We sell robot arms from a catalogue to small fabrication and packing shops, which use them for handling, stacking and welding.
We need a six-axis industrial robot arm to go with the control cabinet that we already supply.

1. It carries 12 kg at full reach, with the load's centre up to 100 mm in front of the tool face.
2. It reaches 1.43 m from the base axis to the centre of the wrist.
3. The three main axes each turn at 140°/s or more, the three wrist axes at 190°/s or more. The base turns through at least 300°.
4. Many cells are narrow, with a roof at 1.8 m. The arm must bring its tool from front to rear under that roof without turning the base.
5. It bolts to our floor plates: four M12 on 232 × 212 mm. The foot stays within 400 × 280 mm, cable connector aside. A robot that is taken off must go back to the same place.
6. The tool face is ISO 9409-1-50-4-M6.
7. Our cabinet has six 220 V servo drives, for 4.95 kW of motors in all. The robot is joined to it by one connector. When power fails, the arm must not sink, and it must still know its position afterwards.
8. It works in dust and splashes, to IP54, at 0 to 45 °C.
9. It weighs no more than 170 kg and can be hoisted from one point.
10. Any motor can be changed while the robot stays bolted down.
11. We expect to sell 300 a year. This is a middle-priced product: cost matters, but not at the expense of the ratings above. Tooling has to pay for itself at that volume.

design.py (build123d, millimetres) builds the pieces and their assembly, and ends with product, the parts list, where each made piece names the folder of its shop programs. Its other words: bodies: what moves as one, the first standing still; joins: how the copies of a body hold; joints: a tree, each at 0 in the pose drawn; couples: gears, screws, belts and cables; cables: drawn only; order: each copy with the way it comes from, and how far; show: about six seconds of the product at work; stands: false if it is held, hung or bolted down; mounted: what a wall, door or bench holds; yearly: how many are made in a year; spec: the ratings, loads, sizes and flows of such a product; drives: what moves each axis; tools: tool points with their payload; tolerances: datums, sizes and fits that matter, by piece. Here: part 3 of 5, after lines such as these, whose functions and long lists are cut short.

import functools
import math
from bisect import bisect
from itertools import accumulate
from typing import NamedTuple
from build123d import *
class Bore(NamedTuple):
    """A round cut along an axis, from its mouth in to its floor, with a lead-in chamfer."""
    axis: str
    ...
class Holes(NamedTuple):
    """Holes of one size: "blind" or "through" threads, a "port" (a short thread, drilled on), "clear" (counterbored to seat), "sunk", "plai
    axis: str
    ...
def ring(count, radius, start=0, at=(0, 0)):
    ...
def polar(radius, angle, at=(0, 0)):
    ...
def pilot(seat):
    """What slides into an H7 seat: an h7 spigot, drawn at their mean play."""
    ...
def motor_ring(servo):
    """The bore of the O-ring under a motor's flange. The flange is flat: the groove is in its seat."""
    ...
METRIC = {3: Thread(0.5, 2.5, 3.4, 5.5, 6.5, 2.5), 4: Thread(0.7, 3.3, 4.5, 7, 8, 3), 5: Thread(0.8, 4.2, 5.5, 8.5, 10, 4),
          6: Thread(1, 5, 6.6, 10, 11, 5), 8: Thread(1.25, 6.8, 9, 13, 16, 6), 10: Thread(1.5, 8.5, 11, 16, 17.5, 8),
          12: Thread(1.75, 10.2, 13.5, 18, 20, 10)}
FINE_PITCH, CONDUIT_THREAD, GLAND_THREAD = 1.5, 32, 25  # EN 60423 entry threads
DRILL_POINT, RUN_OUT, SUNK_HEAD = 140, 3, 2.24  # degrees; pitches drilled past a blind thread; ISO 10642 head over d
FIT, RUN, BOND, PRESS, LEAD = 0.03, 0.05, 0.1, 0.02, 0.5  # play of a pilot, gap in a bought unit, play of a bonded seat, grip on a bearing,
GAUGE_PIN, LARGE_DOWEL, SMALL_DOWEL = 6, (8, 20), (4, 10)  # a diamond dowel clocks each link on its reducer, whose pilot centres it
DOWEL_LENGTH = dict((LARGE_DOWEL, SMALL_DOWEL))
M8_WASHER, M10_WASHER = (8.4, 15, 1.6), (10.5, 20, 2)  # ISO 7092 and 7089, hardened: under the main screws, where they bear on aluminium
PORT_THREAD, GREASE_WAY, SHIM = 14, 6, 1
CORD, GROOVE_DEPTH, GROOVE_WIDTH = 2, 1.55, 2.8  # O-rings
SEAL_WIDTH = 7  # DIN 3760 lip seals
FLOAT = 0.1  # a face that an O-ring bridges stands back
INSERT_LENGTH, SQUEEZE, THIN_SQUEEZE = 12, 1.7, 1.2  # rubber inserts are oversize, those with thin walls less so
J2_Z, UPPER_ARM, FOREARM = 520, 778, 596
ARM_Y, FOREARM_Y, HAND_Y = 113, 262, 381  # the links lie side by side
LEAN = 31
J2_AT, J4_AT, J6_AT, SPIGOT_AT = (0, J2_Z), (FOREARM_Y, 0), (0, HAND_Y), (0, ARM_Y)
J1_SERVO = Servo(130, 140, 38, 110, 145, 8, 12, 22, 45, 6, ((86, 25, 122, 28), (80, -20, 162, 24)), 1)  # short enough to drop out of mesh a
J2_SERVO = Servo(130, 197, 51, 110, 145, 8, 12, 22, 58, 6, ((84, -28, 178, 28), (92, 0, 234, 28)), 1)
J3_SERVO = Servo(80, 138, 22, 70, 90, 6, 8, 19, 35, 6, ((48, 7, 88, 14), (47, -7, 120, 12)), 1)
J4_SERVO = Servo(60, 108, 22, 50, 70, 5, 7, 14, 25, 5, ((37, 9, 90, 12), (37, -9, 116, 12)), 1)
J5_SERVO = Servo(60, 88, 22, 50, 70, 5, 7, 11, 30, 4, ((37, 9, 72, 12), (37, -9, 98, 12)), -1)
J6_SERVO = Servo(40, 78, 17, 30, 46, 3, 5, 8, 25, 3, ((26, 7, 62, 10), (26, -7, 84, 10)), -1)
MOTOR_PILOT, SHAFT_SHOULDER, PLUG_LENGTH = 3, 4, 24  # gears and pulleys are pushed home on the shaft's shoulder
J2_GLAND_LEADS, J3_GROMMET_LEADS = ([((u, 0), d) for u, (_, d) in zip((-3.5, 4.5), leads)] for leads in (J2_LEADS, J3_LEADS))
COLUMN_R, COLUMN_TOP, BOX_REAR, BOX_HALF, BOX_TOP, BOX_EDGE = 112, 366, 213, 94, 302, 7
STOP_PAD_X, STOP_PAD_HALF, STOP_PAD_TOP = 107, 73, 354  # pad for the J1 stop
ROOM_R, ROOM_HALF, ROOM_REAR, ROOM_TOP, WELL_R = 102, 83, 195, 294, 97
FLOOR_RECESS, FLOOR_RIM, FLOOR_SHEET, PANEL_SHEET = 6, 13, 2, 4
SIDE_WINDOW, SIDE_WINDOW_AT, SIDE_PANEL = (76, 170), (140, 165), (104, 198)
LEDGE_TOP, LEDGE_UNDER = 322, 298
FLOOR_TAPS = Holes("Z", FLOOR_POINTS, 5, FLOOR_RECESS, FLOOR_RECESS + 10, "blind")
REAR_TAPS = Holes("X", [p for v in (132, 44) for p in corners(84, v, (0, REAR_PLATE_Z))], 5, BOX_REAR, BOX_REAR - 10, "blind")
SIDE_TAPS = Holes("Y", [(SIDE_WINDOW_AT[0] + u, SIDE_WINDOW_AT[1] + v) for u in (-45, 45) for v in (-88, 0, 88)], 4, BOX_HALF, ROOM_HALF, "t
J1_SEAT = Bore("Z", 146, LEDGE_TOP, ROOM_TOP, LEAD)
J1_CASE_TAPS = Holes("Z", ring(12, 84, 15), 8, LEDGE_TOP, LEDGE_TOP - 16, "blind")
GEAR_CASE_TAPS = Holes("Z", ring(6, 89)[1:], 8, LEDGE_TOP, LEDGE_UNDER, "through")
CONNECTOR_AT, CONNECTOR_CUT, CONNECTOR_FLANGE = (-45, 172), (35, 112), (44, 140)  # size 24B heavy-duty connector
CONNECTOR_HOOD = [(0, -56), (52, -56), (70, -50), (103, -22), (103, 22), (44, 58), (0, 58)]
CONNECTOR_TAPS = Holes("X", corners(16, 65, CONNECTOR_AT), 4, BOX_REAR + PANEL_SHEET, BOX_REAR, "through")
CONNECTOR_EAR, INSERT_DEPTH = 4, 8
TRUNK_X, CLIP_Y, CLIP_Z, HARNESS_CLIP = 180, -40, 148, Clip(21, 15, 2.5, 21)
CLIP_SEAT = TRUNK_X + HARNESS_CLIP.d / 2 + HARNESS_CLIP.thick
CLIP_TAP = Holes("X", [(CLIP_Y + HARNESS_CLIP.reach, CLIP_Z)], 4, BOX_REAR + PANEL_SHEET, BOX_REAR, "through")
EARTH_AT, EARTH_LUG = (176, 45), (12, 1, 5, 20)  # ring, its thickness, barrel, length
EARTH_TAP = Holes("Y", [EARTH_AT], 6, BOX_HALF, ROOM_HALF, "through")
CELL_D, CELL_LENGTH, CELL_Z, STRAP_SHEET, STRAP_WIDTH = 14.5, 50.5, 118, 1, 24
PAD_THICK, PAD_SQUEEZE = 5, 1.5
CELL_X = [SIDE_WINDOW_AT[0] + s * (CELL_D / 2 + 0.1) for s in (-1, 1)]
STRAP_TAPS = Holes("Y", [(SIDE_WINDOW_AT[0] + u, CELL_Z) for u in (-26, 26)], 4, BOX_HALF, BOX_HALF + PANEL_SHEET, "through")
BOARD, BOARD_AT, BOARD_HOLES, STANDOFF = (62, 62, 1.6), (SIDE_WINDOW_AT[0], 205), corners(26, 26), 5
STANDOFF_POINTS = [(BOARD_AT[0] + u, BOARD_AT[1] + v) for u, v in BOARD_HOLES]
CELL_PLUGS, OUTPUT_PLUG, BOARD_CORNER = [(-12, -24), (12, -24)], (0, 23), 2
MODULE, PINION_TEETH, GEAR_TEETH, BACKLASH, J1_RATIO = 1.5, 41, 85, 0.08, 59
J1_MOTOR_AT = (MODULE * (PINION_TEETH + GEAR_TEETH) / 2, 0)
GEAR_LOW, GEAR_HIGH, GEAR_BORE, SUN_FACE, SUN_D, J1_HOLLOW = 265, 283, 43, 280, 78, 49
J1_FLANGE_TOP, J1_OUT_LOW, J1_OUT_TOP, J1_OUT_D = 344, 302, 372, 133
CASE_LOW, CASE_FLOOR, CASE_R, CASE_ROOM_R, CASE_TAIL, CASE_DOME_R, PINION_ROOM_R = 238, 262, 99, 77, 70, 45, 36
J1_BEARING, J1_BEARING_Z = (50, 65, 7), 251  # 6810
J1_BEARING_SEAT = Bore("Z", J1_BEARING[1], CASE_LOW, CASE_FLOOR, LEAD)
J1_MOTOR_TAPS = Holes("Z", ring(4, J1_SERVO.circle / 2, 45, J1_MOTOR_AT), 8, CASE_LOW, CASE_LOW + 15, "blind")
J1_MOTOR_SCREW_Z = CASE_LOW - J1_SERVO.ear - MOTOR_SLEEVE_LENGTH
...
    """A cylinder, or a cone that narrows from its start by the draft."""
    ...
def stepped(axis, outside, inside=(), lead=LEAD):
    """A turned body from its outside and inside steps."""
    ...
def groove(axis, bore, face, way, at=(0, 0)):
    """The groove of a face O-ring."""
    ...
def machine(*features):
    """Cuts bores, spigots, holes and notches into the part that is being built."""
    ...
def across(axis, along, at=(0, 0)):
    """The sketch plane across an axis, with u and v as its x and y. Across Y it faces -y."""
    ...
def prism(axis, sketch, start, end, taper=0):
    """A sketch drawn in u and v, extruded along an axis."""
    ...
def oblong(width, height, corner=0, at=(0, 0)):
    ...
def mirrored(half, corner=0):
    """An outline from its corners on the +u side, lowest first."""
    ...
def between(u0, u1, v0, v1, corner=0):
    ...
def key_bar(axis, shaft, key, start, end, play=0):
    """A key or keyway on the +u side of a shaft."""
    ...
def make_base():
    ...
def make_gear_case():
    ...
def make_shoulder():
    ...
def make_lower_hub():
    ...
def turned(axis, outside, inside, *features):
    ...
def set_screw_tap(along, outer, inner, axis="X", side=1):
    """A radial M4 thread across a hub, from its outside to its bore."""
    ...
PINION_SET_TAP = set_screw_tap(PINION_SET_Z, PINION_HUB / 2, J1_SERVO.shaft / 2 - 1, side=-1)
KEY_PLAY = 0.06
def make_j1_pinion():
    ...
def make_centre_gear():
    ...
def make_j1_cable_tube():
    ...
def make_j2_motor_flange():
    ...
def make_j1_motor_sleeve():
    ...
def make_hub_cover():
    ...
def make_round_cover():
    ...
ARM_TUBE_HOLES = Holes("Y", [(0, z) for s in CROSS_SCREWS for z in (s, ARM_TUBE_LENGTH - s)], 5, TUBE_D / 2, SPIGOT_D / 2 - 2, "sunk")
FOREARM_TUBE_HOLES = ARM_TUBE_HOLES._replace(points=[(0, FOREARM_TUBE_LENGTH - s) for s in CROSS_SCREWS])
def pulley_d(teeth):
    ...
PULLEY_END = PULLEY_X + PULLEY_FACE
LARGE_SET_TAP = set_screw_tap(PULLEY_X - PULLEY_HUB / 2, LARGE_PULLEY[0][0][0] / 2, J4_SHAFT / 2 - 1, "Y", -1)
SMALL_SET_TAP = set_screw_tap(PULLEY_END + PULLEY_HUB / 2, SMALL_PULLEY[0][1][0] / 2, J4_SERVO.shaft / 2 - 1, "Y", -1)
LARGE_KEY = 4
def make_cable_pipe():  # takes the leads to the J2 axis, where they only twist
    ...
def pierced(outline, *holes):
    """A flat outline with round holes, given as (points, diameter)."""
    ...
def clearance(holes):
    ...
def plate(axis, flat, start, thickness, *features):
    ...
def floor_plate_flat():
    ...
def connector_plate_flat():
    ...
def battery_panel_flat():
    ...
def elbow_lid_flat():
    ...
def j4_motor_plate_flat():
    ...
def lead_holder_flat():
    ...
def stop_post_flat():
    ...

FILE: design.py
def j3_stop_post_flat():
    """Each flank of its head lies flat on the elbow's dog where this meets it."""
    half, low, high = J3_POST_FOOT[0] / 2, J3_POST_FOOT_Z - J3_POST_FOOT[1] / 2, J3_POST_FOOT_Z + J3_POST_FOOT[1] / 2
    turn, neck = J3_RANGE[1] + J3_OVERRUN, J3_POST_NECK / 2
    tip = polar(J3_POST_R, math.degrees(math.asin(J3_DOG_FLANK / J3_POST_R)) - turn)
    with BuildSketch() as flat:
        add(mirrored([(half, low), (half, high), (neck, high), (neck, tip[1] + (tip[0] - neck) * math.tan(math.radians(turn))), tip]))
        fillet([v for v in vertices() if v.Y < high + 1], POST_ROOT)
        fillet(vertices().group_by(Axis.Y)[-1], 1.5)
    return flat.sketch


def pipe_flange_flat():
    return pierced(mirrored(PIPE_FLANGE, 6), clearance(PIPE_TAPS), ([PIPE_SEAT.at], PIPE_SEAT.d))


STANDOFF_TAPS = Holes("Y", STANDOFF_POINTS, 3, BOX_HALF, BOX_HALF + PANEL_SHEET, "through")


def make_floor_plate():
    return plate("Z", floor_plate_flat(), FLOOR_RECESS - FLOOR_SHEET, FLOOR_SHEET)


def make_connector_plate():
    return plate("X", connector_plate_flat(), BOX_REAR, PANEL_SHEET, CONNECTOR_TAPS, CLIP_TAP)


def make_battery_panel():
    return plate("Y", battery_panel_flat(), BOX_HALF, PANEL_SHEET, STRAP_TAPS, STANDOFF_TAPS)


def make_elbow_lid():
    return plate("X", elbow_lid_flat(), ELBOW_REAR, LID_SHEET)


def make_j4_motor_plate():
    return plate("X", j4_motor_plate_flat(), J4_PLATE_X, J4_PLATE_SHEET, J4_MOTOR_TAPS)


def make_stop_post():
    return plate("X", stop_post_flat(), STOP_PAD_X, POST_THICK, POST_HOLES)


def make_j3_stop_post():
    return plate("Y", j3_stop_post_flat(), J3_POST_Y, POST_THICK, J3_POST_HOLES)


def make_lead_holder():
    return plate("X", lead_holder_flat(), HOLDER_X, HOLDER_SHEET)


def make_pipe_flange():
    return plate("Y", pipe_flange_flat(), DUCT_END, PIPE_FLANGE_SHEET)


HATCH_R, HATCH_COVER_CORNER = TUBE_D / 2 + HATCH_SHEET, 6


def make_hatch_cover():
    with BuildPart() as cover:
        with BuildSketch(Plane.XZ.rotated((0, 0, 90 - HATCH_ARC / 2))):
            with Locations((TUBE_D / 2, HATCH_Z)):
                Rectangle(HATCH_SHEET, HATCH[1] + 2 * HATCH_LAP, align=(Align.MIN, Align.CENTER))
        revolve(axis=Axis.Z, revolution_arc=HATCH_ARC)
        fillet(cover.edges().sort_by(SortBy.LENGTH)[:4], HATCH_COVER_CORNER)
        machine(HATCH_TAPS._replace(mouth=HATCH_R, kind="clear"))
    return cover.part


BRACKET_BEND, BRACKET_CORNER, CONDUIT_HOLE = BRACKET_SHEET, 6, CONDUIT_THREAD + 0.5


def make_conduit_bracket():
    """A web on the elbow's lid, and a flange bent from it that holds the conduit's fitting."""
    low, knee, top = BRACKET_Z
    start, outer = BRACKET_SHEET + BRACKET_BEND, BRACKET_Y + BRACKET_WEB
    with BuildPart() as bracket:
        with BuildSketch(Plane.XY.offset(knee)):
            add(between(BRACKET_X, BRACKET_X + start, BRACKET_Y, BRACKET_Y + start))
            with Locations((BRACKET_X + start, BRACKET_Y + start)):
                Circle(start, mode=Mode.INTERSECT)
                Circle(BRACKET_BEND, mode=Mode.SUBTRACT)
        extrude(amount=top - knee)
        add(prism("X", pierced(between(BRACKET_Y + start, outer, low, top), clearance(BRACKET_TAPS)), BRACKET_X, BRACKET_X + BRACKET_SHEET))
        add(prism("Y", pierced(between(BRACKET_X + start, BRACKET_REACH, knee, top), ([CONDUIT_AT], CONDUIT_HOLE)), BRACKET_Y, BRACKET_Y + BRACKET_SHEET))
        fillet(bracket.edges().filter_by(Axis.Y).group_by(Axis.X)[-1], BRACKET_CORNER)
        fillet([e for e in bracket.edges().filter_by(Axis.X) if e.center().Y > outer - 1 or e.center().Z < low + 1], BRACKET_CORNER)
    return bracket.part


STRAP_HALF, STRAP_SIDE, STRAP_DEPTH = 32, CELL_D + 0.2, CELL_D + PAD_THICK - PAD_SQUEEZE
FINGER_WIDTH, FINGER_LENGTH, FINGER_Z = 7, 14, CELL_LENGTH / 2 + 0.4  # a finger over each end of the cells


def make_battery_strap():
    t, half = STRAP_SHEET, STRAP_SIDE
    with BuildPart() as strap:
        with BuildSketch():
            Polygon((-STRAP_HALF, 0), (-half, 0), (-half, -STRAP_DEPTH), (half, -STRAP_DEPTH), (half, 0), (STRAP_HALF, 0), (STRAP_HALF, -t), (half + t, -t),
                    (half + t, -STRAP_DEPTH - t), (-half - t, -STRAP_DEPTH - t), (-half - t, -t), (-STRAP_HALF, -t), align=None)
            for x, y, radius in ((half, -STRAP_DEPTH, t), (half + t, -t, t), (half, 0, 2 * t), (half + t, -STRAP_DEPTH - t, 2 * t)):
                fillet([vertices().sort_by_distance((side * x, y))[0] for side in (1, -1)], radius)
        extrude(amount=STRAP_WIDTH / 2, both=True)
        tip = FINGER_LENGTH - STRAP_DEPTH
        fingers = between(-STRAP_DEPTH - t, STRAP_DEPTH, -FINGER_Z - t, FINGER_Z + t, 2 * t) - between(-STRAP_DEPTH, STRAP_DEPTH, -FINGER_Z, FINGER_Z, t)
        add(prism("X", fingers & between(-2 * STRAP_DEPTH, tip, -CELL_LENGTH, CELL_LENGTH), -FINGER_WIDTH / 2, FINGER_WIDTH / 2))
        machine(Holes("Y", [(x - SIDE_WINDOW_AT[0], 0) for x, _ in STRAP_TAPS.points], 4, 0, -t, "clear"))
    return strap.part


def make_battery_board():
    return plate("Z", pierced(oblong(*BOARD[:2], BOARD_CORNER), (BOARD_HOLES, 3.2)), 0, BOARD[2])


# ---------------------------------------------------------------- bought: motors
def rotor_steps(servo, gap):
    return [(0.52 * servo.frame + 2 * gap, -0.62 * servo.body - gap, -servo.ear - 6 + gap), (servo.shaft + 3 + 2 * gap, -servo.ear - 6 + gap, SHAFT_SHOULDER)]


def plug_ends(servo):
    """Where the power and the encoder lead leave their plugs, and which way."""
    return [(Vector(out, side, -back + servo.leads * PLUG_LENGTH * 0.6), Vector(0, 0, servo.leads)) for out, side, back, _ in servo.plugs]


def make_motor_case(servo):
    half, bolts, size = servo.frame / 2, ring(4, servo.circle / 2, 45), METRIC[servo.screw]
    with BuildPart() as case:
        with BuildSketch():
            RectangleRounded(servo.frame, servo.frame, 0.08 * servo.frame)
            with Locations(*bolts):
                Circle(size.clear / 2, mode=Mode.SUBTRACT)
        extrude(amount=-servo.ear)
        with BuildSketch(Plane.XY.offset(-servo.ear)) as stator:
            Rectangle(servo.frame, servo.frame)
            chamfer(stator.vertices(), 0.17 * servo.frame)
            with Locations(*bolts):
                Circle(size.head / 2 + 1, mode=Mode.SUBTRACT)
        extrude(amount=servo.ear - servo.body)
        with BuildSketch(Plane.XY.offset(-servo.body)) as cap:
            if servo.frame > 100:
                Circle(0.375 * servo.frame)
                with PolarLocations(0.35 * servo.frame, 4, -5):
                    Circle(7)
            else:
                Rectangle(0.88 * servo.frame, 0.88 * servo.frame)
                chamfer(cap.vertices(), 0.2 * servo.frame)
        extrude(amount=-servo.cap)
        chamfer(case.edges().group_by(Axis.Z)[0], 1)
        for seam in (0.26, 0.8):  # end shield, stator and brake
            add(prism("Z", oblong(servo.frame + 2, servo.frame + 2) - oblong(servo.frame - 1, servo.frame - 1), -seam * servo.body, -seam * servo.body - 1), mode=Mode.SUBTRACT)
        if servo in (J2_SERVO, J3_SERVO):  # heads of the tie bolts, and of the encoder cap's screws
            add([Pos(*p, -servo.body) * Rot(180, 0, 0) * make_screw("ISO7380", servo.screw - 2, 4) for p in ring(4, 0.45 * servo.frame, 45) if servo.frame > 100])
            machine(Holes("Z", ring(4, 0.35 * servo.frame, -5 if servo.frame > 100 else 45), 0.8 * servo.screw, -servo.body - servo.cap, 3 - servo.body - servo.cap, "plain"))
        add(stepped("Z", [(pilot(servo.pilot), 0, MOTOR_PILOT)], lead=0.3))
        for out, side, back, d in servo.plugs:
            socket = 1.3 * d if d > 20 else d - 2
            add(prism("Z", oblong(out - 0.6 * half, socket, 0, ((out + 0.6 * half) / 2, 0.8 * side)), -back - 0.3 * PLUG_LENGTH, -back + 0.3 * PLUG_LENGTH))
            add(Pos(out, side) * stepped("Z", [(d, -back - PLUG_LENGTH * (0.5 - 0.1 * servo.leads), -back + PLUG_LENGTH * (0.5 + 0.1 * servo.leads))], lead=d / 10))
        add(stepped("Z", rotor_steps(servo, RUN), lead=0), mode=Mode.SUBTRACT)
    return case.part


def shaft_tap(servo):
    return Holes("Z", [(0, 0)], 6, servo.shaft_length, servo.shaft_length - 16, "blind")


def make_motor_rotor(servo):
    with BuildPart() as rotor:
        add(stepped("Z", [*rotor_steps(servo, 0), (servo.shaft - 0.01, SHAFT_SHOULDER, servo.shaft_length)], lead=0.3))
        add(key_bar("Z", servo.shaft, servo.key, 0.3 * servo.shaft_length, servo.shaft_length - 1))
        if servo in (J2_SERVO, J3_SERVO):
            machine(shaft_tap(servo))
    return rotor.part


# ---------------------------------------------------------------- bought: reducers, whose insides aren't drawn
def race(d, start, end, low, high, gap=0):
    """Steps of the parting between two rings of a unit, with a rib where its main bearing lies."""
    return [(d + 2 * gap, start, low - gap), (d + 6 + 2 * gap, low - gap, high + gap), (d + 2 * gap, high + gap, end)]


def unit_part(axis, outside, inside, *features, grooves=()):
    with BuildPart() as part:
        add(stepped(axis, outside, inside, 0.3))
        machine(*features)
        for g in grooves:
            add(groove(axis, *g), mode=Mode.SUBTRACT)
    return part.part


def moved(holes, mouth, end, kind, centre=(0, 0), seat=None):
    """The mate of a pattern of holes, in a piece whose axis stands at centre."""
    return Holes(holes.axis, [(u - centre[0], v - centre[1]) for u, v in holes.points], holes.size, mouth, end, kind, seat)


def facing_hole(hole):
    """The reducer's hole for the other half of a dowel."""
    return hole._replace(end=hole.end - math.copysign(DOWEL_LENGTH[hole.size] + LEAD, hole.end - hole.mouth))


J1_LOW, J1_CASE_TOP, J1_RING, J1_OUT_RING = J1_OUT_LOW - 2, DECK_UNDER - 6, 150, 122
J1_BOLT_SEAT = J1_OUT_LOW + 17


def make_j1_reducer_case():
    outside = [(pilot(J1_SEAT.d), J1_LOW, LEDGE_TOP), (185, LEDGE_TOP, J1_FLANGE_TOP), (150, J1_FLANGE_TOP, J1_CASE_TOP)]
    return unit_part("Z", outside, race(J1_OUT_D, J1_LOW, J1_CASE_TOP, 320, 350, RUN), moved(J1_CASE_TAPS, J1_FLANGE_TOP, LEDGE_TOP, "clear"), grooves=[(J1_RING, LEDGE_TOP, 1)])

def make_j1_reducer_output():
    inside = [(60 + 2 * RUN, J1_OUT_LOW, 336), (J1_HOLLOW, 336, J1_OUT_TOP)]
    holes = moved(J1_OUT_TAPS, J1_OUT_LOW, J1_OUT_TOP, "clear", seat=J1_BOLT_SEAT), facing_hole(J1_DOWEL_HOLE), moved(J1_OUTLET_WAY, J1_OUT_LOW, J1_OUT_TOP, "plain")
    return unit_part("Z", race(pilot(J1_OUT_D), J1_OUT_LOW, J1_OUT_TOP, 320, 350), inside, *holes, grooves=[(J1_OUT_RING, J1_OUT_TOP, -1)])


def make_j1_reducer_sun():
    return unit_part("Z", [(pilot(SUN_D), SUN_FACE, J1_LOW - 2), (60, J1_LOW - 2, 336 - RUN)], [(J1_HOLLOW, SUN_FACE, 336 - RUN)], SUN_TAPS)


J2_RING_D, J2_OUT_RING, J2_GEAR_END = 168, 80, J2_OUT_FACE - 4
J2_CASE_TAPS = moved(J2_CASE_HOLES, J2_CASE_FACE, J2_CASE_FACE + 18, "blind", J2_AT)
J2_OUT_TAPS = moved(J2_OUT_HOLES, J2_OUT_FACE, J2_OUT_FACE - 17, "blind")


def make_j2_reducer_case():
    return unit_part("Y", [(pilot(J2_SEAT.d), J2_CASE_FACE, J2_CASE_BACK + 6)], race(160, J2_CASE_FACE, J2_CASE_BACK + 6, 0, 28, RUN), J2_CASE_TAPS, grooves=[(J2_RING_D, J2_CASE_FACE, 1)])


def make_j2_reducer_output():
    outside = [*race(160, J2_CASE_FACE + 4, DRUM_BACK, 0, 28), (pilot(J2_OUT_SEAT.d), DRUM_BACK, J2_OUT_FACE)]
    holes = J2_OUT_TAPS, facing_hole(J2_DOWEL_HOLE), moved(J2_OUTLET_WAY, J2_CASE_FACE, J2_OUT_FACE, "plain")
    return unit_part("Y", outside, [(J2_SLEEVE_D + 1, J2_CASE_FACE + 4, J2_OUT_FACE)], *holes, grooves=[(J2_OUT_RING, J2_OUT_FACE, -1)])


def input_gear(servo, d, face, end, seat):
    """A cycloidal reducer's input gear, keyed on the motor's shaft and drawn onto its end by a screw."""
    tip = face + servo.shaft_length
    with BuildPart() as gear:
        add(stepped("Y", [(d, face + MOTOR_PILOT + 3, end)], [(servo.shaft, face + MOTOR_PILOT + 3, tip), (METRIC[6].clear, tip, seat), (METRIC[6].counterbore, seat, end)], 0.3))
        add(key_bar("Y", servo.shaft, servo.key, face, tip, KEY_PLAY), mode=Mode.SUBTRACT)
    return gear.part


SEAL_WASHER = 1
J2_GEAR_SEAT, J3_GEAR_SEAT = J2_MOTOR_Y + J2_SERVO.shaft_length + 32, J3_MOTOR_Y + J3_SERVO.shaft_length + 32


def make_j2_input_gear():
    return input_gear(J2_SERVO, J2_SLEEVE_D, J2_MOTOR_Y, J2_GEAR_END, J2_GEAR_SEAT)


def make_j3_input_gear():
    return input_gear(J3_SERVO, J3_SLEEVE_D, J3_MOTOR_Y, J3_OUT_FACE - 12, J3_GEAR_SEAT)


J3_FLANGE_BACK = J3_CASE_Y + 20
J3_OUT_TAPS = moved(J3_OUT_HOLES, J3_OUT_FACE, J3_OUT_FACE - 18, "blind")


def make_j3_reducer_case():
    outside = [(pilot(J3_SEAT.d), J3_CASE_END, J3_CASE_Y), (133, J3_CASE_Y, J3_FLANGE_BACK), (pilot(J3_SEAT.d), J3_FLANGE_BACK, J3_OUT_FACE - 8)]
    return unit_part("Y", outside, race(J3_OUT_SEAT.d, J3_CASE_END, J3_OUT_FACE - 8, 140, 172, RUN), moved(J3_CASE_TAPS, J3_FLANGE_BACK, J3_CASE_Y, "clear"))


def make_j3_reducer_output():
    outside, inside = race(pilot(J3_OUT_SEAT.d), J3_CASE_Y - 8, J3_OUT_FACE, 140, 172), [(J3_SLEEVE_D + 1, J3_CASE_Y - 8, J3_OUT_FACE)]
    return unit_part("Y", outside, inside, J3_OUT_TAPS, facing_hole(J3_DOWEL_HOLE))


J4_OUT_D, J4_OUT_BACK, J4_RACE, J4_SHAFT_RACE = 85, J4_SEAT.floor - 6, (J4_RACE_X - 4, J4_RACE_X + 4), (-108, -92)
J4_OUT_TAPS = moved(J4_OUT_HOLES, J4_OUT_FACE, J4_OUT_FACE + 9, "blind")


def make_j4_reducer_case():
    inside = [*race(J4_OUT_D, J4_FLANGE_FACE, J4_OUT_BACK + RUN, *J4_RACE, RUN), (J4_SHAFT + 2 * RUN, J4_OUT_BACK + RUN, J4_SEAT.floor)]
    return unit_part("X", [(pilot(J4_SEAT.d), J4_FLANGE_FACE, J4_SEAT.floor)], inside, moved(COLLAR_HOLES, J4_FLANGE_FACE, J4_SEAT.floor, "clear"))


def make_j4_reducer_output():
    outside = [(pilot(J4_OUT_PILOT[0]), J4_OUT_PILOT[1], J4_OUT_FACE), *race(J4_OUT_D, J4_OUT_FACE, J4_OUT_BACK, *J4_RACE)]
    return unit_part("X", outside, race(J4_SHAFT, J4_OUT_PILOT[1], J4_OUT_BACK, *J4_SHAFT_RACE, RUN), J4_OUT_TAPS, facing_hole(J4_DOWEL_HOLE))


def make_j4_wave_generator():
    with BuildPart() as shaft:
        add(stepped("X", race(J4_SHAFT - 0.02, J4_OUT_PILOT[1] + 1, PULLEY_END, *J4_SHAFT_RACE), [(J4_HOLLOW, J4_OUT_PILOT[1] + 1, PULLEY_END)], 0.3))
        add(key_bar("X", J4_SHAFT, LARGE_KEY, PULLEY_X - PULLEY_HUB + 1, PULLEY_END - 1) - rod("X", J4_HOLLOW + 2, J4_OUT_FACE, PULLEY_END))
    return shaft.part


J5_FLANGE_BACK, J5_PILOT_END, J5_SHAFT_END = HEAD_FAR + J5_FLANGE, HEAD_FAR - 6, FOREARM_Y + 14
J5_OUT_TAPS = moved(J5_OUT_HOLES, J5_OUT_FACE, J5_OUT_FACE - 9, "blind")
CROWN_KEY, J5_COLLAR = 4, (36, FOREARM_Y + CROWN_HUB[1] + SHIM, J5_PILOT_END - 0.5)


def make_j5_reducer_case():
    inside = [(J5_SHAFT + 2 * RUN, J5_PILOT_END, HEAD_FAR + 2 - RUN), *race(J5_OUT_D, HEAD_FAR + 2 - RUN, J5_FLANGE_BACK, 305, 311, RUN)]
    outside = [(pilot(J5_SEAT.d), J5_PILOT_END, HEAD_FAR), (90, HEAD_FAR, J5_FLANGE_BACK)]
    return unit_part("Y", outside, inside, moved(J5_FIXED_TAPS, J5_FLANGE_BACK, HEAD_FAR, "clear"), grooves=[(J5_CASE_RING, HEAD_FAR, 1)])


def make_j5_reducer_output():
    return unit_part("Y", race(pilot(J5_OUT_D), HEAD_FAR + 2, J5_OUT_FACE, 305, 311), race(J5_SHAFT, HEAD_FAR + 2, J5_OUT_FACE, 308, 322, RUN), J5_OUT_TAPS, facing_hole(J5_DOWEL_HOLE))


def make_j5_wave_generator():
    with BuildPart() as shaft:
        outside = [(J5_SHAFT - 0.02, J5_SHAFT_END, J5_COLLAR[1]), J5_COLLAR, *race(J5_SHAFT - 0.02, J5_COLLAR[2], J5_OUT_FACE - 1, 308, 322)]
        add(stepped("Y", outside, [(J5_HOLLOW, J5_SHAFT_END, J5_OUT_FACE - 1)], 0.3))
        add(key_bar("Y", J5_SHAFT, CROWN_KEY, J5_SHAFT_END + 1, FOREARM_Y + CROWN_HUB[1]) - rod("Y", J5_HOLLOW + 2, FOREARM_Y, J5_OUT_FACE))
    return shaft.part


J6_OUT_TAPS = moved(FLANGE_HOLES, J6_OUT_FACE, J6_OUT_FACE + 12, "blind")
J6_CAM = (34, J6_MOTOR_Z - J6_SERVO.shaft_length - 3, ADAPTER_LOW - 1)


def make_j6_reducer_case():
    outside = [(pilot(J6_BODY_D), J6_OUT_FACE + 3, SLEEVE_TOP), (J6_SEAT.d - 0.2, SLEEVE_TOP, ADAPTER_LOW), (pilot(ADAPTER_INSIDE[0][0]), ADAPTER_LOW, ADAPTER_LOW + 3)]
    return unit_part("Z", outside, race(J6_OUT_D, J6_OUT_FACE + 3, ADAPTER_LOW + 3, -97, -89, RUN), moved(J6_CASE_TAPS, ADAPTER_LOW, SLEEVE_TOP, "clear"))


def make_j6_reducer_output():
    with BuildPart() as cup:
        add(unit_part("Z", race(pilot(J6_OUT_D), J6_OUT_FACE, J6_CAM[2], -97, -89), (), J6_OUT_TAPS, facing_hole(J6_DOWEL_HOLE)))
        add(rod("Z", J6_CAM[0] + 1, J6_CAM[1] - 2, J6_CAM[2]), mode=Mode.SUBTRACT)
    return cup.part


J6_HUB = (18, J6_CAM[2], J6_MOTOR_Z - SHAFT_SHOULDER)
J6_SET_TAP = set_screw_tap(J6_SET_Z, J6_HUB[0] / 2, J6_SERVO.shaft / 2 - 1, side=-1)


def make_j6_wave_generator():
    with BuildPart() as cam:
        add(stepped("Z", [J6_CAM, J6_HUB], [(J6_SERVO.shaft, J6_CAM[1], J6_HUB[2])], 0.3))
        add(key_bar("Z", J6_SERVO.shaft, J6_SERVO.key, J6_CAM[1], J6_HUB[2], KEY_PLAY), mode=Mode.SUBTRACT)
        machine(J6_SET_TAP)
    return cam.part


# ---------------------------------------------------------------- bought: bevel pair and belt
def bevel_gear(teeth, mate, hub, bore, key, phase):
    """A straight bevel gear along z, with its cone's apex at the origin."""
    cone, reach = math.atan2(teeth, mate), MODULE * math.hypot(teeth, mate) / 2
    toe = 1 - BEVEL_FACE / reach
    heel = lambda h: (MODULE * teeth / 2 + h * math.cos(cone), MODULE * mate / 2 - h * math.sin(cone))
    spur, alpha = MODULE * teeth / 2 / math.cos(cone), math.radians(20)
    involute = lambda r: math.tan(a := math.acos(min(spur * math.cos(alpha) / r, 1))) - a
    half = lambda h: (spur + h) * ((math.pi * MODULE / 2 - BEVEL_BACKLASH) / 2 / spur + involute(spur) - involute(spur + h))
    heights = [MODULE * k for k in (-1.4, -0.5, 0, 0.5, 1)]
    outline = [Vector(heel(h)[0], s * half(h), heel(h)[1]) for s in (1, -1) for h in heights[::s]]
    tooth = Solid.make_loft([Wire.make_polygon([p * f for p in outline]) for f in (0.999, toe + 0.001)], ruled=True)
    root, rim = heel(-1.25 * MODULE), heel(-2.2 * MODULE)
    with BuildPart() as gear:
        add(revolved("Z", [(bore / 2, rim[1] * toe), (rim[0] * toe, rim[1] * toe), (root[0] * toe, root[1] * toe), root, rim, (rim[0], rim[1] + 1), (hub[0] / 2, rim[1] + 1), (hub[0] / 2, hub[1]), (bore / 2, hub[1])]))
        add([tooth.rotate(Axis.Z, 360 * (k + phase) / teeth) for k in range(teeth)])
        add(key_bar("Z", bore, key, 0, hub[1], KEY_PLAY), mode=Mode.SUBTRACT)
        machine(bevel_tap(hub, bore))
    return gear.part


def bevel_tap(hub, bore):
    return set_screw_tap(hub[1] - 4, hub[0] / 2, bore / 2 - 1, side=-1)


def make_bevel_pinion():
    return bevel_gear(BEVEL_TEETH, CROWN_TEETH, BEVEL_HUB, J5_SERVO.shaft, J5_SERVO.key, 0.5)


def make_crown_gear():
    return bevel_gear(CROWN_TEETH, BEVEL_TEETH, CROWN_HUB, J5_SHAFT, CROWN_KEY, 0)


def make_belt():  # without its teeth
    with BuildPart() as belt:
        with BuildSketch(across("X", PULLEY_X + (PULLEY_FACE - BELT_WIDTH) / 2)):
            for grow, mode in ((BELT_BACK, Mode.ADD), (0.02, Mode.SUBTRACT)):
                large, small = pulley_d(LARGE_TEETH) / 2 + grow, pulley_d(SMALL_TEETH) / 2 + grow
                a = math.degrees(math.acos((large - small) / BELT_CENTRES))
                with BuildLine():
                    ThreePointArc(polar(large, a), polar(large, 180), polar(large, -a))
                    ThreePointArc(*(polar(small, b, (BELT_CENTRES, 0)) for b in (-a, 0, a)))
                    for b in (a, -a):
                        Line(polar(large, b), polar(small, b, (BELT_CENTRES, 0)))
                make_face(mode=mode)
        extrude(amount=BELT_WIDTH)
    return belt.part


# ---------------------------------------------------------------- bought: small parts
@functools.cache
def make_screw(standard, d, length):
    size = METRIC[d]
    shank = [(0, -length), (0.39 * d, -length), (d / 2, 0.11 * d - length)]
    head, top, key = {"ISO4762": ([(d / 2, 0), (size.head / 2, 0), (size.head / 2, 0.9 * d), (size.head / 2 - 0.1 * d, d)], d, size.key),
                      "ISO7380": ([(d / 2, 0), (0.95 * d, 0), (0.95 * d, 0.08 * d), (0.8 * d, 0.3 * d), (0.4 * d, 0.55 * d)], 0.55 * d, 0.6 * d),
                      "ISO10642": ([(d / 2, (1 - SUNK_HEAD) * d / 2), (SUNK_HEAD * d / 2, 0)], 0, 0.6 * d),
                      "ISO4026": ([(d / 2, 0)], 0, d / 2)}[standard]
    with BuildPart() as screw:
        add(revolved("Z", [*shank, *head, (0, top)]))
        with BuildSketch(Plane.XY.offset(top)):
            RegularPolygon(key / 2, 6, major_radius=False)
        extrude(amount=-0.45 * d, mode=Mode.SUBTRACT)
    return screw.part


def make_washer(bore, d, thick):
    with BuildPart() as washer:
        add(stepped("Z", [(d, 0, thick)], [(bore, 0, thick)], 0))
    return washer.part


def make_shim(bore, d, key):
    with BuildPart() as shim:
        add(make_washer(bore, d, SHIM))
        add(key_bar("Z", bore, key, 0, SHIM, KEY_PLAY), mode=Mode.SUBTRACT)
    return shim.part


def make_dowel(d, length):
    """A diamond pin: a round shank to press in, and a head that is relieved along x, so that it bears only along y."""
    with BuildPart() as dowel:
        add(revolved("Z", [(0, 0), (0.4 * d, 0), (r := (d + PRESS) / 2, 0.1 * d), (r, length / 2), (r - PRESS, length / 2), (r - PRESS, length - 0.1 * d), (0.4 * d, length), (0, length)]))
        with BuildSketch(Plane.XY.offset(length / 2)):
            Circle(d)
            add(mirrored([(0.1 * d, -0.55 * d), (0.36 * d, 0), (0.1 * d, 0.55 * d)]), mode=Mode.SUBTRACT)
        extrude(amount=length / 2, mode=Mode.SUBTRACT)
    return dowel.part


def make_grease_nipple():
    """A cone nipple on a stem, with its thread toward -z."""
    (thread, stem, hexagon), d = NIPPLE, J1_INLET.size
    top = stem + 5
    with BuildPart() as nipple:
        add(revolved("Z", [(1, -thread), (d / 2 - LEAD, -thread), (d / 2, LEAD - thread), (d / 2, top), (2.2, top + 3), (3.25, top + 5), (2, top + 8), (1, top + 8)]))
        with BuildSketch(Plane.XY.offset(stem)):
            RegularPolygon(hexagon / 2, 6, major_radius=False)
            Circle(1, mode=Mode.SUBTRACT)
        extrude(amount=top - stem)
    return nipple.part


def make_end_cap(d):
    return turned("Z", [(d, 0, SEAL_WIDTH)], ())


def make_flanged_bush(bore, seat, collar, thick, length):
    return unit_part("Z", [(seat + 2 * PRESS, -length, 0), (collar, 0, thick)], [(bore, -length, thick)])


def make_pipe_guide():
    """A flanged bush in the hub's cover: the V-ring runs on its collar, and the pipe leans on it if it is knocked."""
    return make_flanged_bush(*PIPE_GUIDE)


def make_head_pin():
    return turned("Z", [(HEAD_PIN[0], 0, HEAD_PIN[1])], ())


def make_v_ring():
    """It grips the pipe as this is, and its lip seals on a flat face at z = 0."""
    width, stretch = V_RING
    r = (PIPE_D - stretch) / 2
    with BuildPart() as seal:
        add(revolved("Z", [(r, 2.6), (r + 4.8, 0), (r + 5.3, 0.7), (r + 1.5, 3.4), (r + 4.3, 3.4), (r + 4.3, width), (r, width)]))
    return seal.part


def make_seal_washer():
    """Under an input gear's screw, where grease would else get past the lip seal by the keyway."""
    return unit_part("Z", [(METRIC[6].head, 0, SEAL_WASHER)], [(6.1, 0, SEAL_WASHER)])


def make_o_ring(bore):
    with BuildPart() as o_ring:
        Torus((bore + CORD) / 2, CORD / 2)
    return o_ring.part


def make_lip_seal(shaft, seat):
    r, rim, w = shaft / 2, seat / 2, SEAL_WIDTH
    with BuildPart() as seal:
        add(revolved("Z", [(rim, 0), (rim, w), (rim - 1.5, w), (rim - 1.5, 1.5), (r + 2, 1.5), (r + 2, w - 1), (r + 1, w - 1), (r, w - 2), (r, w - 2.5), (r + 0.8, 2), (r + 0.8, 0)]))
    return seal.part


def make_bearing_inner(bore, outside, width):
    return unit_part("Z", [((bore + outside) / 2 - 2, 0, 2), ((bore + outside) / 2 + 2, 2, width - 2), ((bore + outside) / 2 - 2, width - 2, width)], [(bore, 0, width)])


def make_bearing_outer(bore, outside, width):
    """Drawn at its mean play in its seat."""
    mean = (bore + outside) / 2 + 2 * RUN
    return unit_part("Z", [(outside - PRESS, 0, width)], [(mean, 0, 2 - RUN), (mean + 2, 2 - RUN, width - 2 + RUN), (mean, width - 2 + RUN, width)])


def make_buffer(d, height, stud, size):
    """A polyurethane stop on a threaded stud."""
    return turned("Z", [(size, -stud, 0), (d, 0, height)], ())


def make_gland(thread, d, length, bore):
    """An entry fitting: thread toward -z, hexagon, and a cap nut on the cables or the conduit."""
    with BuildPart() as gland:
        add(stepped("Z", [(thread, -ENTRY_THREAD, 0), (d - 8, 0, 0.3 * length), (d - 2, 0.3 * length, 0.8 * length), (d - 6, 0.8 * length, length)], [(bore, -ENTRY_THREAD, length)], 1))
        with BuildSketch():
            RegularPolygon(d / 2, 6)
            Circle(bore / 2 + 1, mode=Mode.SUBTRACT)
        extrude(amount=0.2 * length)
    return gland.part


ENTRY_THREAD, GLAND, CONDUIT_FITTING = 11, (GLAND_THREAD, 32, 26, 19), (CONDUIT_THREAD, FITTING_D, FITTING_LENGTH, 25)


def make_elbow_connector():
    """A feed-through that is screwed through the lid toward -z, with its outer, angled plug, whose outlet points along +x."""
    barrel, length, outlet, at, height = ELBOW_PLUG
    with BuildPart() as connector:
        add(stepped("Z", [(INNER_PLUG_THREAD, -ENTRY_THREAD - INNER_PLUG[0], -ENTRY_THREAD), (CONDUIT_THREAD, -ENTRY_THREAD, 0), (barrel, 0, 8), (barrel + 4, 8, 22), (barrel, 22, length)], lead=1))
        add(Pos(0, 0, at) * stepped("X", [(outlet, 0, height)], lead=1))
    return connector.part


def make_elbow_plug():
    """The wrist's leads leave it toward +z."""
    thread, nut, nut_length, body, length = INNER_PLUG
    return turned("Z", [(nut, 1, nut_length), (body, nut_length, length)], (), Bore("Z", INNER_PLUG_THREAD, 1, thread))


def make_locknut(thread):
    with BuildPart() as nut:
        with BuildSketch():
            RegularPolygon(thread / 2 + 2.5, 6, major_radius=False)
            Circle(thread / 2, mode=Mode.SUBTRACT)
        extrude(amount=4)
    return nut.part


def make_grommet(hole, leads, squeeze=SQUEEZE):
    """A slit rubber insert that seals and grips each lead in a hole of its own."""
    with BuildPart() as grommet:
        add(stepped("Z", [(hole + squeeze, 0, INSERT_LENGTH)]))
        add([rod("Z", d, 0, INSERT_LENGTH, at) for at, d in leads], mode=Mode.SUBTRACT)
    return grommet.part


def make_adapter_plug():
    d, length = ADAPTER_PLUG
    return turned("Z", [(d, -length, 0)], ())


def make_pipe_bush():
    bore, length, collar, grip = PIPE_BUSH
    return turned("Y", [(PIPE_D - 0.5, -collar, 0), (PIPE_D - 2 * PIPE_WALL + grip, 0, length)], [(bore, -collar, length)])


def make_clip(d, band, thick, reach):
    """A P-clip round the z axis, with its tab toward +y."""
    outer = d / 2 + thick
    with BuildPart() as clip:
        with BuildSketch():
            Circle(outer)
            add(between(d / 2, outer, 0, reach + band / 2))
            Circle(d / 2, mode=Mode.SUBTRACT)
        extrude(amount=band / 2, both=True)
        machine(Holes("X", [(reach, 0)], CLIP_TAP.size, d / 2, outer, "clear"))
    return clip.part


def make_earth_lug():
    """A ring terminal that lies on y = 0, with its barrel toward +z."""
    d, thick, barrel, length = EARTH_LUG
    with BuildPart() as lug:
        add([rod("Y", d, 0, -thick), prism("Y", between(-barrel / 2, barrel / 2, 0, length), 0, -thick), rod("Z", barrel, length / 2, length, (0, -barrel / 2 - thick / 2))])
        machine(Holes("Y", [(0, 0)], EARTH_TAP.size, 0, -thick, "clear"))
    return lug.part


def make_cell_pad():
    with BuildPart() as pad:
        Box(2 * CELL_D - 2, PAD_THICK, STRAP_WIDTH, align=(Align.CENTER, Align.MIN, Align.CENTER))
    return pad.part


def make_connector():
    """Housing, insert and hood of the base's connector; the controller's cable is left out."""
    with BuildPart() as connector:
        add(prism("X", pierced(oblong(*CONNECTOR_FLANGE, 4), ([(u - CONNECTOR_AT[0], v - CONNECTOR_AT[1]) for u, v in CONNECTOR_TAPS.points], METRIC[4].clear)), 0, CONNECTOR_EAR))
        with BuildSketch(Plane.XZ):
            Polygon(*CONNECTOR_HOOD, align=None)
            fillet([v for v in vertices() if v.X > 0], 8)
        extrude(amount=CONNECTOR_FLANGE[0] / 2 - 1, both=True)
        add(prism("X", oblong(CONNECTOR_CUT[0] - 1, CONNECTOR_CUT[1] - 2, 2), -INSERT_DEPTH, 0))
        add(rod("X", 8, 95, 124, (0, 10)))
        with Locations(*[(22, 0, z) for z in (-38, 38)]):  # pins of the locking levers
            Cylinder(4, CONNECTOR_FLANGE[0] + 8, rotation=(90, 0, 0))
    return connector.part


def make_cell():
    return turned("Z", [(CELL_D, -CELL_LENGTH / 2, CELL_LENGTH / 2)], ())


def make_standoff(size, length, stud=PANEL_SHEET):
    """Male below, female above."""
    with BuildPart() as standoff:
        with BuildSketch():
            RegularPolygon(METRIC[size].head / 2, 6, major_radius=False)
        extrude(amount=length)
        add(rod("Z", size, 0, -stud))
        add(rod("Z", size, length, 1), mode=Mode.SUBTRACT)
    return standoff.part


# ---------------------------------------------------------------- where things stand
FLOOR = Location()
ARM = Pos(0, 0, J2_Z) * Rot(0, LEAN, 0)
J3 = ARM * Pos(0, 0, UPPER_ARM)
J4 = J3 * Pos(0, FOREARM_Y, 0)
J5 = J3 * Pos(-FOREARM, 0, 0)
J6 = J5 * Pos(0, HAND_Y, 0)
ON_J2 = Pos(0, 0, J2_Z)
X, Y, Z = Vector(1, 0, 0), Vector(0, 1, 0), Vector(0, 0, 1)


def facing(origin, z, x=None):
    return Location(Plane(origin, x_dir=x or (Y if abs(z.X) > 0.5 else X), z_dir=z))


J1_MOTOR = facing((*J1_MOTOR_AT, CASE_LOW), Z)
J2_MOTOR = facing((0, J2_MOTOR_Y, J2_Z), Y)
J3_MOTOR = J3 * facing((0, J3_MOTOR_Y, 0), Y, -Z)
J4_MOTOR = J3 * facing((J4_PLATE_X + J4_PLATE_SHEET, *J4_MOTOR_AT), -X, Z)
J5_MOTOR = J5 * facing((J5_MOTOR_X, *J4_AT), -X, Y)
J6_MOTOR = J6 * facing((0, 0, J6_MOTOR_Z), -Z, Y)
PINION = Pos(*J1_MOTOR_AT)
SMALL = J4 * Pos(0, BELT_CENTRES, 0) * Rot(90, 0, 0)
BEVEL = J5 * facing((0, *J4_AT), X, Y)
CROWN = J5 * facing((0, *J4_AT), Y)
CAM = J6 * Rot(0, 0, 90)
ARM_TUBE = ARM * Pos(0, ARM_Y, LOWER_MOUTH)
FOREARM_TUBE = J5 * facing((HEAD_MOUTH, *J4_AT), X, -Z)
BOARD_PLACE = facing(spot("Y", BOX_HALF - STANDOFF, *BOARD_AT), -Y)
RING_SINK = GROOVE_DEPTH / 2
WRIST_CLIP_PLACE = FOREARM_TUBE * facing((0, WRIST_CLIP_SEAT + WRIST_CLIP.thick + WRIST_CLIP.d / 2, WRIST_CLIP_TAP.points[0][1] + WRIST_CLIP.reach), X, -Y)
HOLDER_FACE, INNER_PLUG_X = HOLDER_X + HOLDER_SHEET, BRACKET_X - ENTRY_THREAD
PILLAR_LENGTH, HOLDER_PILLAR_LENGTH, M5_WASHER = J4_PLATE_X - J4_PILLAR_FACE.floor, HOLDER_X - J4_PILLAR_FACE.floor, (5.3, 10, 1)
PLATE_TAPS = PILLAR_TAPS._replace(mouth=J4_PLATE_X, end=J4_PILLAR_FACE.floor + 1)  # in the pillars
HOLDER_TAPS = HOLDER_PILLAR_TAPS._replace(mouth=HOLDER_X, end=PLATE_TAPS.end)


class Screws(NamedTuple):
    """Screws in a pattern of threads; seat is where their heads bear, along the threads' axis."""
    standard: str
    length: float
    frame: Location
    taps: Holes
    seat: float
    washer: tuple = None  # captive on the screw, between its head and the seat


CAP, BUTTON, SUNK, SET = "ISO4762", "ISO7380", "ISO10642", "ISO4026"
# Cap screws are class 12.9 with a zinc flake coat. All screws but the earth screw go in with medium thread lock, which also seals through threads; plugs take thread sealant.
SCREWS = {
    "Floor plate screw": Screws(BUTTON, 10, FLOOR, FLOOR_TAPS, FLOOR_RECESS - FLOOR_SHEET),
    "Connector plate screw": Screws(CAP, 12, FLOOR, REAR_TAPS, BOX_REAR + PANEL_SHEET),
    "Connector screw": Screws(CAP, 8, FLOOR, CONNECTOR_TAPS, BOX_REAR + PANEL_SHEET + CONNECTOR_EAR),
    "Battery panel screw": Screws(CAP, 10, FLOOR, SIDE_TAPS, BOX_HALF + PANEL_SHEET),
    "Strap screw": Screws(CAP, 5, FLOOR, STRAP_TAPS, BOX_HALF - STRAP_SHEET),
    "Clip screw": Screws(CAP, 8, FLOOR, CLIP_TAP._replace(mouth=CLIP_SEAT, end=BOX_REAR - 1), CLIP_SEAT - HARNESS_CLIP.thick),
    "Earth screw": Screws(CAP, 12, FLOOR, EARTH_TAP, ROOM_HALF - EARTH_LUG[1]),
    "Board screw": Screws(CAP, 5, FLOOR, STANDOFF_TAPS, BOX_HALF - STANDOFF - BOARD[2]),

    "J1 case screw": Screws(CAP, 35, FLOOR, J1_CASE_TAPS, J1_FLANGE_TOP),
    "J1 output screw": Screws(CAP, 70, FLOOR, J1_OUT_TAPS, J1_BOLT_SEAT),
    "Centre gear screw": Screws(CAP, 20, FLOOR, SUN_TAPS, GEAR_HOLES.seat),
    "Gear case screw": Screws(CAP, 75, FLOOR, GEAR_CASE_TAPS, CASE_LOW),
    "Stop post screw": Screws(CAP, 35, FLOOR, POST_TAPS, POST_HOLES.mouth),
    "J1 outlet plug": Screws(SET, 10, FLOOR, J1_OUTLET, SKIRT_R - 2),
    "J1 motor screw": Screws(CAP, 160, FLOOR, J1_MOTOR_TAPS, J1_MOTOR_SCREW_Z),
    "Pinion set screw": Screws(SET, 8, PINION, PINION_SET_TAP, -J1_SERVO.shaft / 2 - 8),
    "J2 case screw": Screws(CAP, 25, ON_J2, J2_CASE_TAPS, J2_CASE_HOLES.seat, M8_WASHER),
    "Jacking hole plug": Screws(SET, 8, FLOOR, J2_JACK_TAPS, DRUM_FRONT + 2),
    "Pipe screw": Screws(CAP, 16, FLOOR, PIPE_TAPS, DUCT_END + PIPE_FLANGE_SHEET),
    "J2 flange screw": Screws(CAP, 16, FLOOR, J2_FLANGE_TAPS, J2_FLANGE_HOLES.seat),
    "J2 inlet plug": Screws(SET, 8, ON_J2, J2_INLET, J2_MOTOR_Y),
    "J2 outlet plug": Screws(SET, 8, ARM, J2_OUTLET, J2_OUTLET.mouth - 2),
    "J2 motor screw": Screws(CAP, 25, ON_J2, J2_MOTOR_TAPS, J2_MOTOR_Y - J2_SERVO.ear),
    "J2 gear screw": Screws(CAP, 45, J2_MOTOR, shaft_tap(J2_SERVO), J2_GEAR_SEAT + SEAL_WASHER - J2_MOTOR_Y),
    "J2 output screw": Screws(CAP, 30, ARM, J2_OUT_TAPS, HUB_OPENING.floor, M10_WASHER),
    "Hub cover screw": Screws(CAP, 12, ARM, HUB_COVER_TAPS, HUB_COVER_TOP),
    "Arm cross screw": Screws(SUNK, 10, ARM_TUBE, ARM_TUBE_HOLES, TUBE_D / 2),
    "J3 case screw": Screws(CAP, 30, J3, J3_CASE_TAPS, J3_FLANGE_BACK),
    "J3 inlet plug": Screws(SET, 8, J3, J3_INLET, J3_INLET.mouth - 1),
    "J3 outlet plug": Screws(SET, 8, J3, J3_OUTLET, J3_OUTLET.mouth - 2),
    "Crown plug": Screws(SET, 10, J3, LIFT_TAP, LIFT_SEAT.floor),
    "J3 motor screw": Screws(CAP, 20, J3, J3_MOTOR_TAPS, J3_MOTOR_Y - J3_SERVO.ear),
    "J3 gear screw": Screws(CAP, 45, J3_MOTOR, shaft_tap(J3_SERVO), J3_GEAR_SEAT + SEAL_WASHER - J3_MOTOR_Y),
    "J3 output screw": Screws(CAP, 35, J3, J3_OUT_TAPS, J3_HEAD_Y, M8_WASHER),
    "J3 post screw": Screws(SUNK, 30, J3, J3_POST_TAPS, J3_POST_HOLES.mouth),
    "Elbow cover screw": Screws(BUTTON, 8, J3, ELBOW_COVER_TAPS, ELBOW_OPENING.mouth + COVER_SEAT),
    "Eye plug": Screws(SET, 10, J3, EYE_TAP, EYE_PAD_TOP),
    "Lid screw": Screws(CAP, 10, J3, LID_TAPS, BRACKET_X),
    "Bracket screw": Screws(CAP, 12, J3, BRACKET_TAPS, BRACKET_X + BRACKET_SHEET),
    "J4 case screw": Screws(CAP, 45, J3, J4_CASE_TAPS, COLLAR_FLANGE),
    "J4 output screw": Screws(CAP, 25, J4, J4_OUT_TAPS, FOREARM_HUB_WALL),
    "Motor plate screw": Screws(CAP, 16, J3, PLATE_TAPS, J4_PLATE_X + J4_PLATE_SHEET, M5_WASHER),
    "J4 motor screw": Screws(CAP, 12, J3, J4_MOTOR_TAPS, J4_PLATE_X + J4_PLATE_SHEET + J4_SERVO.ear),
    "Holder screw": Screws(CAP, 12, J3, HOLDER_TAPS, HOLDER_FACE),
    "Large pulley set screw": Screws(SET, 8, J4, LARGE_SET_TAP, -J4_SHAFT / 2 - 8),
    "Small pulley set screw": Screws(SET, 8, SMALL, SMALL_SET_TAP, -J4_SERVO.shaft / 2 - 8),
    "Forearm cross screw": Screws(SUNK, 10, FOREARM_TUBE, FOREARM_TUBE_HOLES, TUBE_D / 2),
    "Wrist head screw": Screws(SUNK, 10, J5, HEAD_CROSS_TAPS, TUBE_D / 2),
    "Wrist clip screw": Screws(CAP, 8, FOREARM_TUBE, WRIST_CLIP_TAP._replace(mouth=WRIST_CLIP_SEAT, end=WRIST_CLIP_FOOT + 1), WRIST_CLIP_SEAT + WRIST_CLIP.thick),
    "Hatch screw": Screws(BUTTON, 8, FOREARM_TUBE, HATCH_TAPS, HATCH_R),
    "J5 grease plug": Screws(SET, 6, J5, J5_GREASE_TAPS, J5_GREASE_TAPS.mouth),
    "Wrist cover screw": Screws(BUTTON, 8, J5, HEAD_COVER_TAPS, HEAD_NEAR - COVER_SEAT),
    "J5 motor screw": Screws(CAP, 16, J5, J5_MOTOR_TAPS, J5_MOTOR_X + J5_SERVO.ear),
    "Bevel set screw": Screws(SET, 6, BEVEL, bevel_tap(BEVEL_HUB, J5_SERVO.shaft), -J5_SERVO.shaft / 2 - 6),
    "Crown set screw": Screws(SET, 6, CROWN, bevel_tap(CROWN_HUB, J5_SHAFT), -J5_SHAFT / 2 - 6),
    "J5 case screw": Screws(CAP, 25, J5, J5_FIXED_TAPS, J5_FLANGE_BACK),
    "J5 output screw": Screws(CAP, 16, J5, J5_OUT_TAPS, HAND_OPENING.floor),
    "Hand cover screw": Screws(BUTTON, 8, J5, HAND_COVER_TAPS, HAND_OPENING.mouth + COVER_SEAT),
    "Sleeve screw": Screws(CAP, 16, J5, SLEEVE_TAPS, SLEEVE_HOLES.end),
    "J6 case screw": Screws(CAP, 30, J6, J6_CASE_TAPS, J6_MOTOR_Z),
    "J6 motor screw": Screws(CAP, 12, J6, J6_MOTOR_TAPS, J6_MOTOR_Z + J6_SERVO.ear),
    "J6 set screw": Screws(SET, 5, CAM, J6_SET_TAP, -J6_SERVO.shaft / 2 - 5),
    "Tool flange screw": Screws(CAP, 45, J6, J6_OUT_TAPS, FLANGE_HOLES.mouth),
}


def outward(screws):
    """From the thread toward the head, in the frame of the screws."""
    return spot(screws.taps.axis, math.copysign(1, 2 * screws.seat - screws.taps.mouth - screws.taps.end))


def seats(screws):
    return [screws.frame * place * facing(spot(screws.taps.axis, screws.seat, *p), outward(screws)) for place in screws.taps.places for p in screws.taps.points]


def fitted(name):
    s = SCREWS[name]
    screw = make_screw(s.standard, s.taps.size, s.length)
    return [seat * Pos(0, 0, s.washer[2] if s.washer else 0) * screw for seat in seats(s)]


def washers(name):
    washer = make_washer(*SCREWS[name].washer)
    return [seat * washer for seat in seats(SCREWS[name])]


def dowel_place(frame, hole, dowel, in_link=False):
    """A dowel stands on the floor of its hole in the reducer, or in the link, with its relief toward the axis."""
    into = spot(hole.axis, math.copysign(1, hole.end - hole.mouth)) * (-1 if in_link else 1)
    return frame * facing(spot(hole.axis, hole.mouth, *hole.points[0]) - into * (dowel[1] / 2), into, spot(hole.axis, 0, *hole.points[0]))


if __name__ == "__main__":
    cover, fitting, pillar = make_round_cover(), make_gland(*CONDUIT_FITTING), make_standoff(PILLAR_TAPS.size, PILLAR_LENGTH, PILLAR_STUD)
    gland, motor_o_ring, buffer, sleeve = make_gland(*GLAND), make_o_ring(motor_ring(J2_SERVO)), make_buffer(*BUFFER), make_j1_motor_sleeve()
    cell, standoff, seal_washer, locknut = make_cell(), make_standoff(STANDOFF_TAPS.size, STANDOFF), make_seal_washer(), make_locknut(CONDUIT_THREAD)
    large_dowel, small_dowel, holder_pillar = make_dowel(*LARGE_DOWEL), make_dowel(*SMALL_DOWEL), make_standoff(PILLAR_TAPS.size, HOLDER_PILLAR_LENGTH, PILLAR_STUD)
    assembly = Compound(children=[
        FLOOR * make_base(),  # Base-1
        FLOOR * make_floor_plate(),  # Floor plate-1
        FLOOR * make_connector_plate(),  # Connector plate-1
        Pos(BOX_REAR + PANEL_SHEET, *CONNECTOR_AT) * make_connector(),  # Connector-1
        facing(spot("X", BOX_REAR, *CLIP_TAP.points[0]), -X) * make_standoff(CLIP_TAP.size, BOX_REAR - CLIP_SEAT),  # Clip pillar-1
        Pos(TRUNK_X, CLIP_Y, CLIP_Z) * make_clip(*HARNESS_CLIP),  # Harness clip-1
        Pos(spot("Y", ROOM_HALF, *EARTH_AT)) * make_earth_lug(),  # Earth lug-1
        FLOOR * make_battery_panel(),  # Battery panel-1
        Pos(SIDE_WINDOW_AT[0], BOX_HALF, CELL_Z) * make_battery_strap(),  # Battery strap-1
        Pos(SIDE_WINDOW_AT[0], BOX_HALF - STRAP_DEPTH, CELL_Z) * make_cell_pad(),  # Cell pad-1
        *[Pos(x, BOX_HALF - CELL_D / 2, CELL_Z) * cell for x in CELL_X],  # Encoder cell
        *[facing(spot("Y", BOX_HALF, *p), -Y) * standoff for p in STANDOFF_POINTS],  # Standoff
        BOARD_PLACE * make_battery_board(),  # Battery board-1
        FLOOR * make_j1_reducer_case(),  # J1 reducer case-1
        FLOOR * make_j1_reducer_output(),  # J1 reducer output-1
        FLOOR * make_j1_reducer_sun(),  # J1 reducer sun-1
        Pos(0, 0, LEDGE_TOP + RING_SINK) * make_o_ring(J1_RING),  # J1 case O-ring-1
        Pos(0, 0, J1_OUT_TOP - RING_SINK) * make_o_ring(J1_OUT_RING),  # J1 output O-ring-1
        dowel_place(FLOOR, J1_DOWEL_HOLE, LARGE_DOWEL) * large_dowel,  # Large dowel-1
        FLOOR * make_stop_post(),  # Stop post-1
        FLOOR * make_j1_cable_tube(),  # J1 cable tube-1
        Pos(0, 0, J1_TUBE_SEAT.floor + RING_SINK - FLOAT / 2) * make_o_ring(J1_TUBE_RING),  # J1 tube O-ring-1
        FLOOR * make_centre_gear(),  # Centre gear-1
        Pos(0, 0, J1_BEARING_Z) * make_bearing_inner(*J1_BEARING),  # Gear bearing inner-1
        Pos(0, 0, J1_BEARING_Z) * make_bearing_outer(*J1_BEARING),  # Gear bearing outer-1
        FLOOR * make_gear_case(),  # Gear case-1
        facing(spot("Y", CASE_R - 0.5, *J1_INLET.points[0]), Y) * make_grease_nipple(),  # Grease nipple-1
        Pos(0, 0, LEDGE_UNDER - RING_SINK) * make_o_ring(CASE_RING),  # Gear case O-ring-1
        Pos(0, 0, CASE_LOW) * make_lip_seal(J1_TUBE_D, J1_BEARING_SEAT.d),  # J1 tube seal-1
        J1_MOTOR * make_motor_case(J1_SERVO),  # J1 motor-1
        J1_MOTOR * make_motor_rotor(J1_SERVO),  # J1 rotor-1
        J1_MOTOR * Pos(0, 0, RING_SINK) * motor_o_ring,  # Motor O-ring-1
        PINION * make_j1_pinion(),  # J1 pinion-1
        *[Pos(*p, J1_MOTOR_SCREW_Z) * sleeve for p in J1_MOTOR_TAPS.points],  # J1 motor sleeve
        FLOOR * make_shoulder(),  # Shoulder-1
        *[place * Pos(*BUFFER_AT, BUFFER_SEAT.floor) * buffer for place in BUFFER_PLACES],  # J2 stop buffer
        facing(spot("Y", J2_GLAND_FACE.floor, *J2_GLAND_AT), -Y) * gland,  # Gland-1
        facing(spot("Y", J2_GLAND_FACE.floor - INSERT_LENGTH, *J2_GLAND_AT), -Y) * make_grommet(GLAND[3], J2_GLAND_LEADS),  # J2 gland insert-1
        Pos(0, 0, DUCT_Z) * make_cable_pipe(),  # Cable pipe-1
        FLOOR * make_pipe_flange(),  # Pipe flange-1
        facing((0, HUB_COVER_TOP + PIPE_GUIDE[3], J2_Z), Y) * make_v_ring(),  # V-ring-1
        Pos(0, PIPE_END, J2_Z) * make_pipe_bush(),  # Pipe bush-1
        ON_J2 * make_j2_reducer_case(),  # J2 reducer case-1
        ARM * make_j2_reducer_output(),  # J2 reducer output-1
        dowel_place(ARM, J2_DOWEL_HOLE, LARGE_DOWEL) * large_dowel,  # Large dowel-2
        ON_J2 * make_j2_input_gear(),  # J2 input gear-1
        facing((0, J2_GEAR_SEAT, J2_Z), Y) * seal_washer,  # Seal washer-1
        facing((0, J2_CASE_FACE + RING_SINK, J2_Z), Y) * make_o_ring(J2_RING_D),  # J2 case O-ring-1
        facing((0, J2_OUT_FACE - RING_SINK, J2_Z), Y) * make_o_ring(J2_OUT_RING),  # J2 output O-ring-1
        facing((0, J2_FLANGE_SEAT.floor + RING_SINK, J2_Z), Y) * make_o_ring(J2_FLANGE_RING),  # J2 flange O-ring-1
        facing(spot("Y", J2_FLANGE_SEAT.floor + RING_SINK, *J2_INLET_WAY.points[0]), Y) * make_o_ring(J2_WAY_RING),  # Grease way O-ring-1
        ON_J2 * make_j2_motor_flange(),  # J2 motor flange-1
        facing((0, J2_SEAL_Y - SEAL_WIDTH, J2_Z), Y) * make_lip_seal(J2_SLEEVE_D, J2_FLANGE_INSIDE[-1][0]),  # Lip seal 40-1
        J2_MOTOR * make_motor_case(J2_SERVO),  # J2 motor-1
        J2_MOTOR * make_motor_rotor(J2_SERVO),  # J2 rotor-1
        J2_MOTOR * Pos(0, 0, RING_SINK) * motor_o_ring,  # Motor O-ring-2
        ARM * make_lower_hub(),  # Lower hub-1
        ARM * make_hub_cover(),  # Hub cover-1
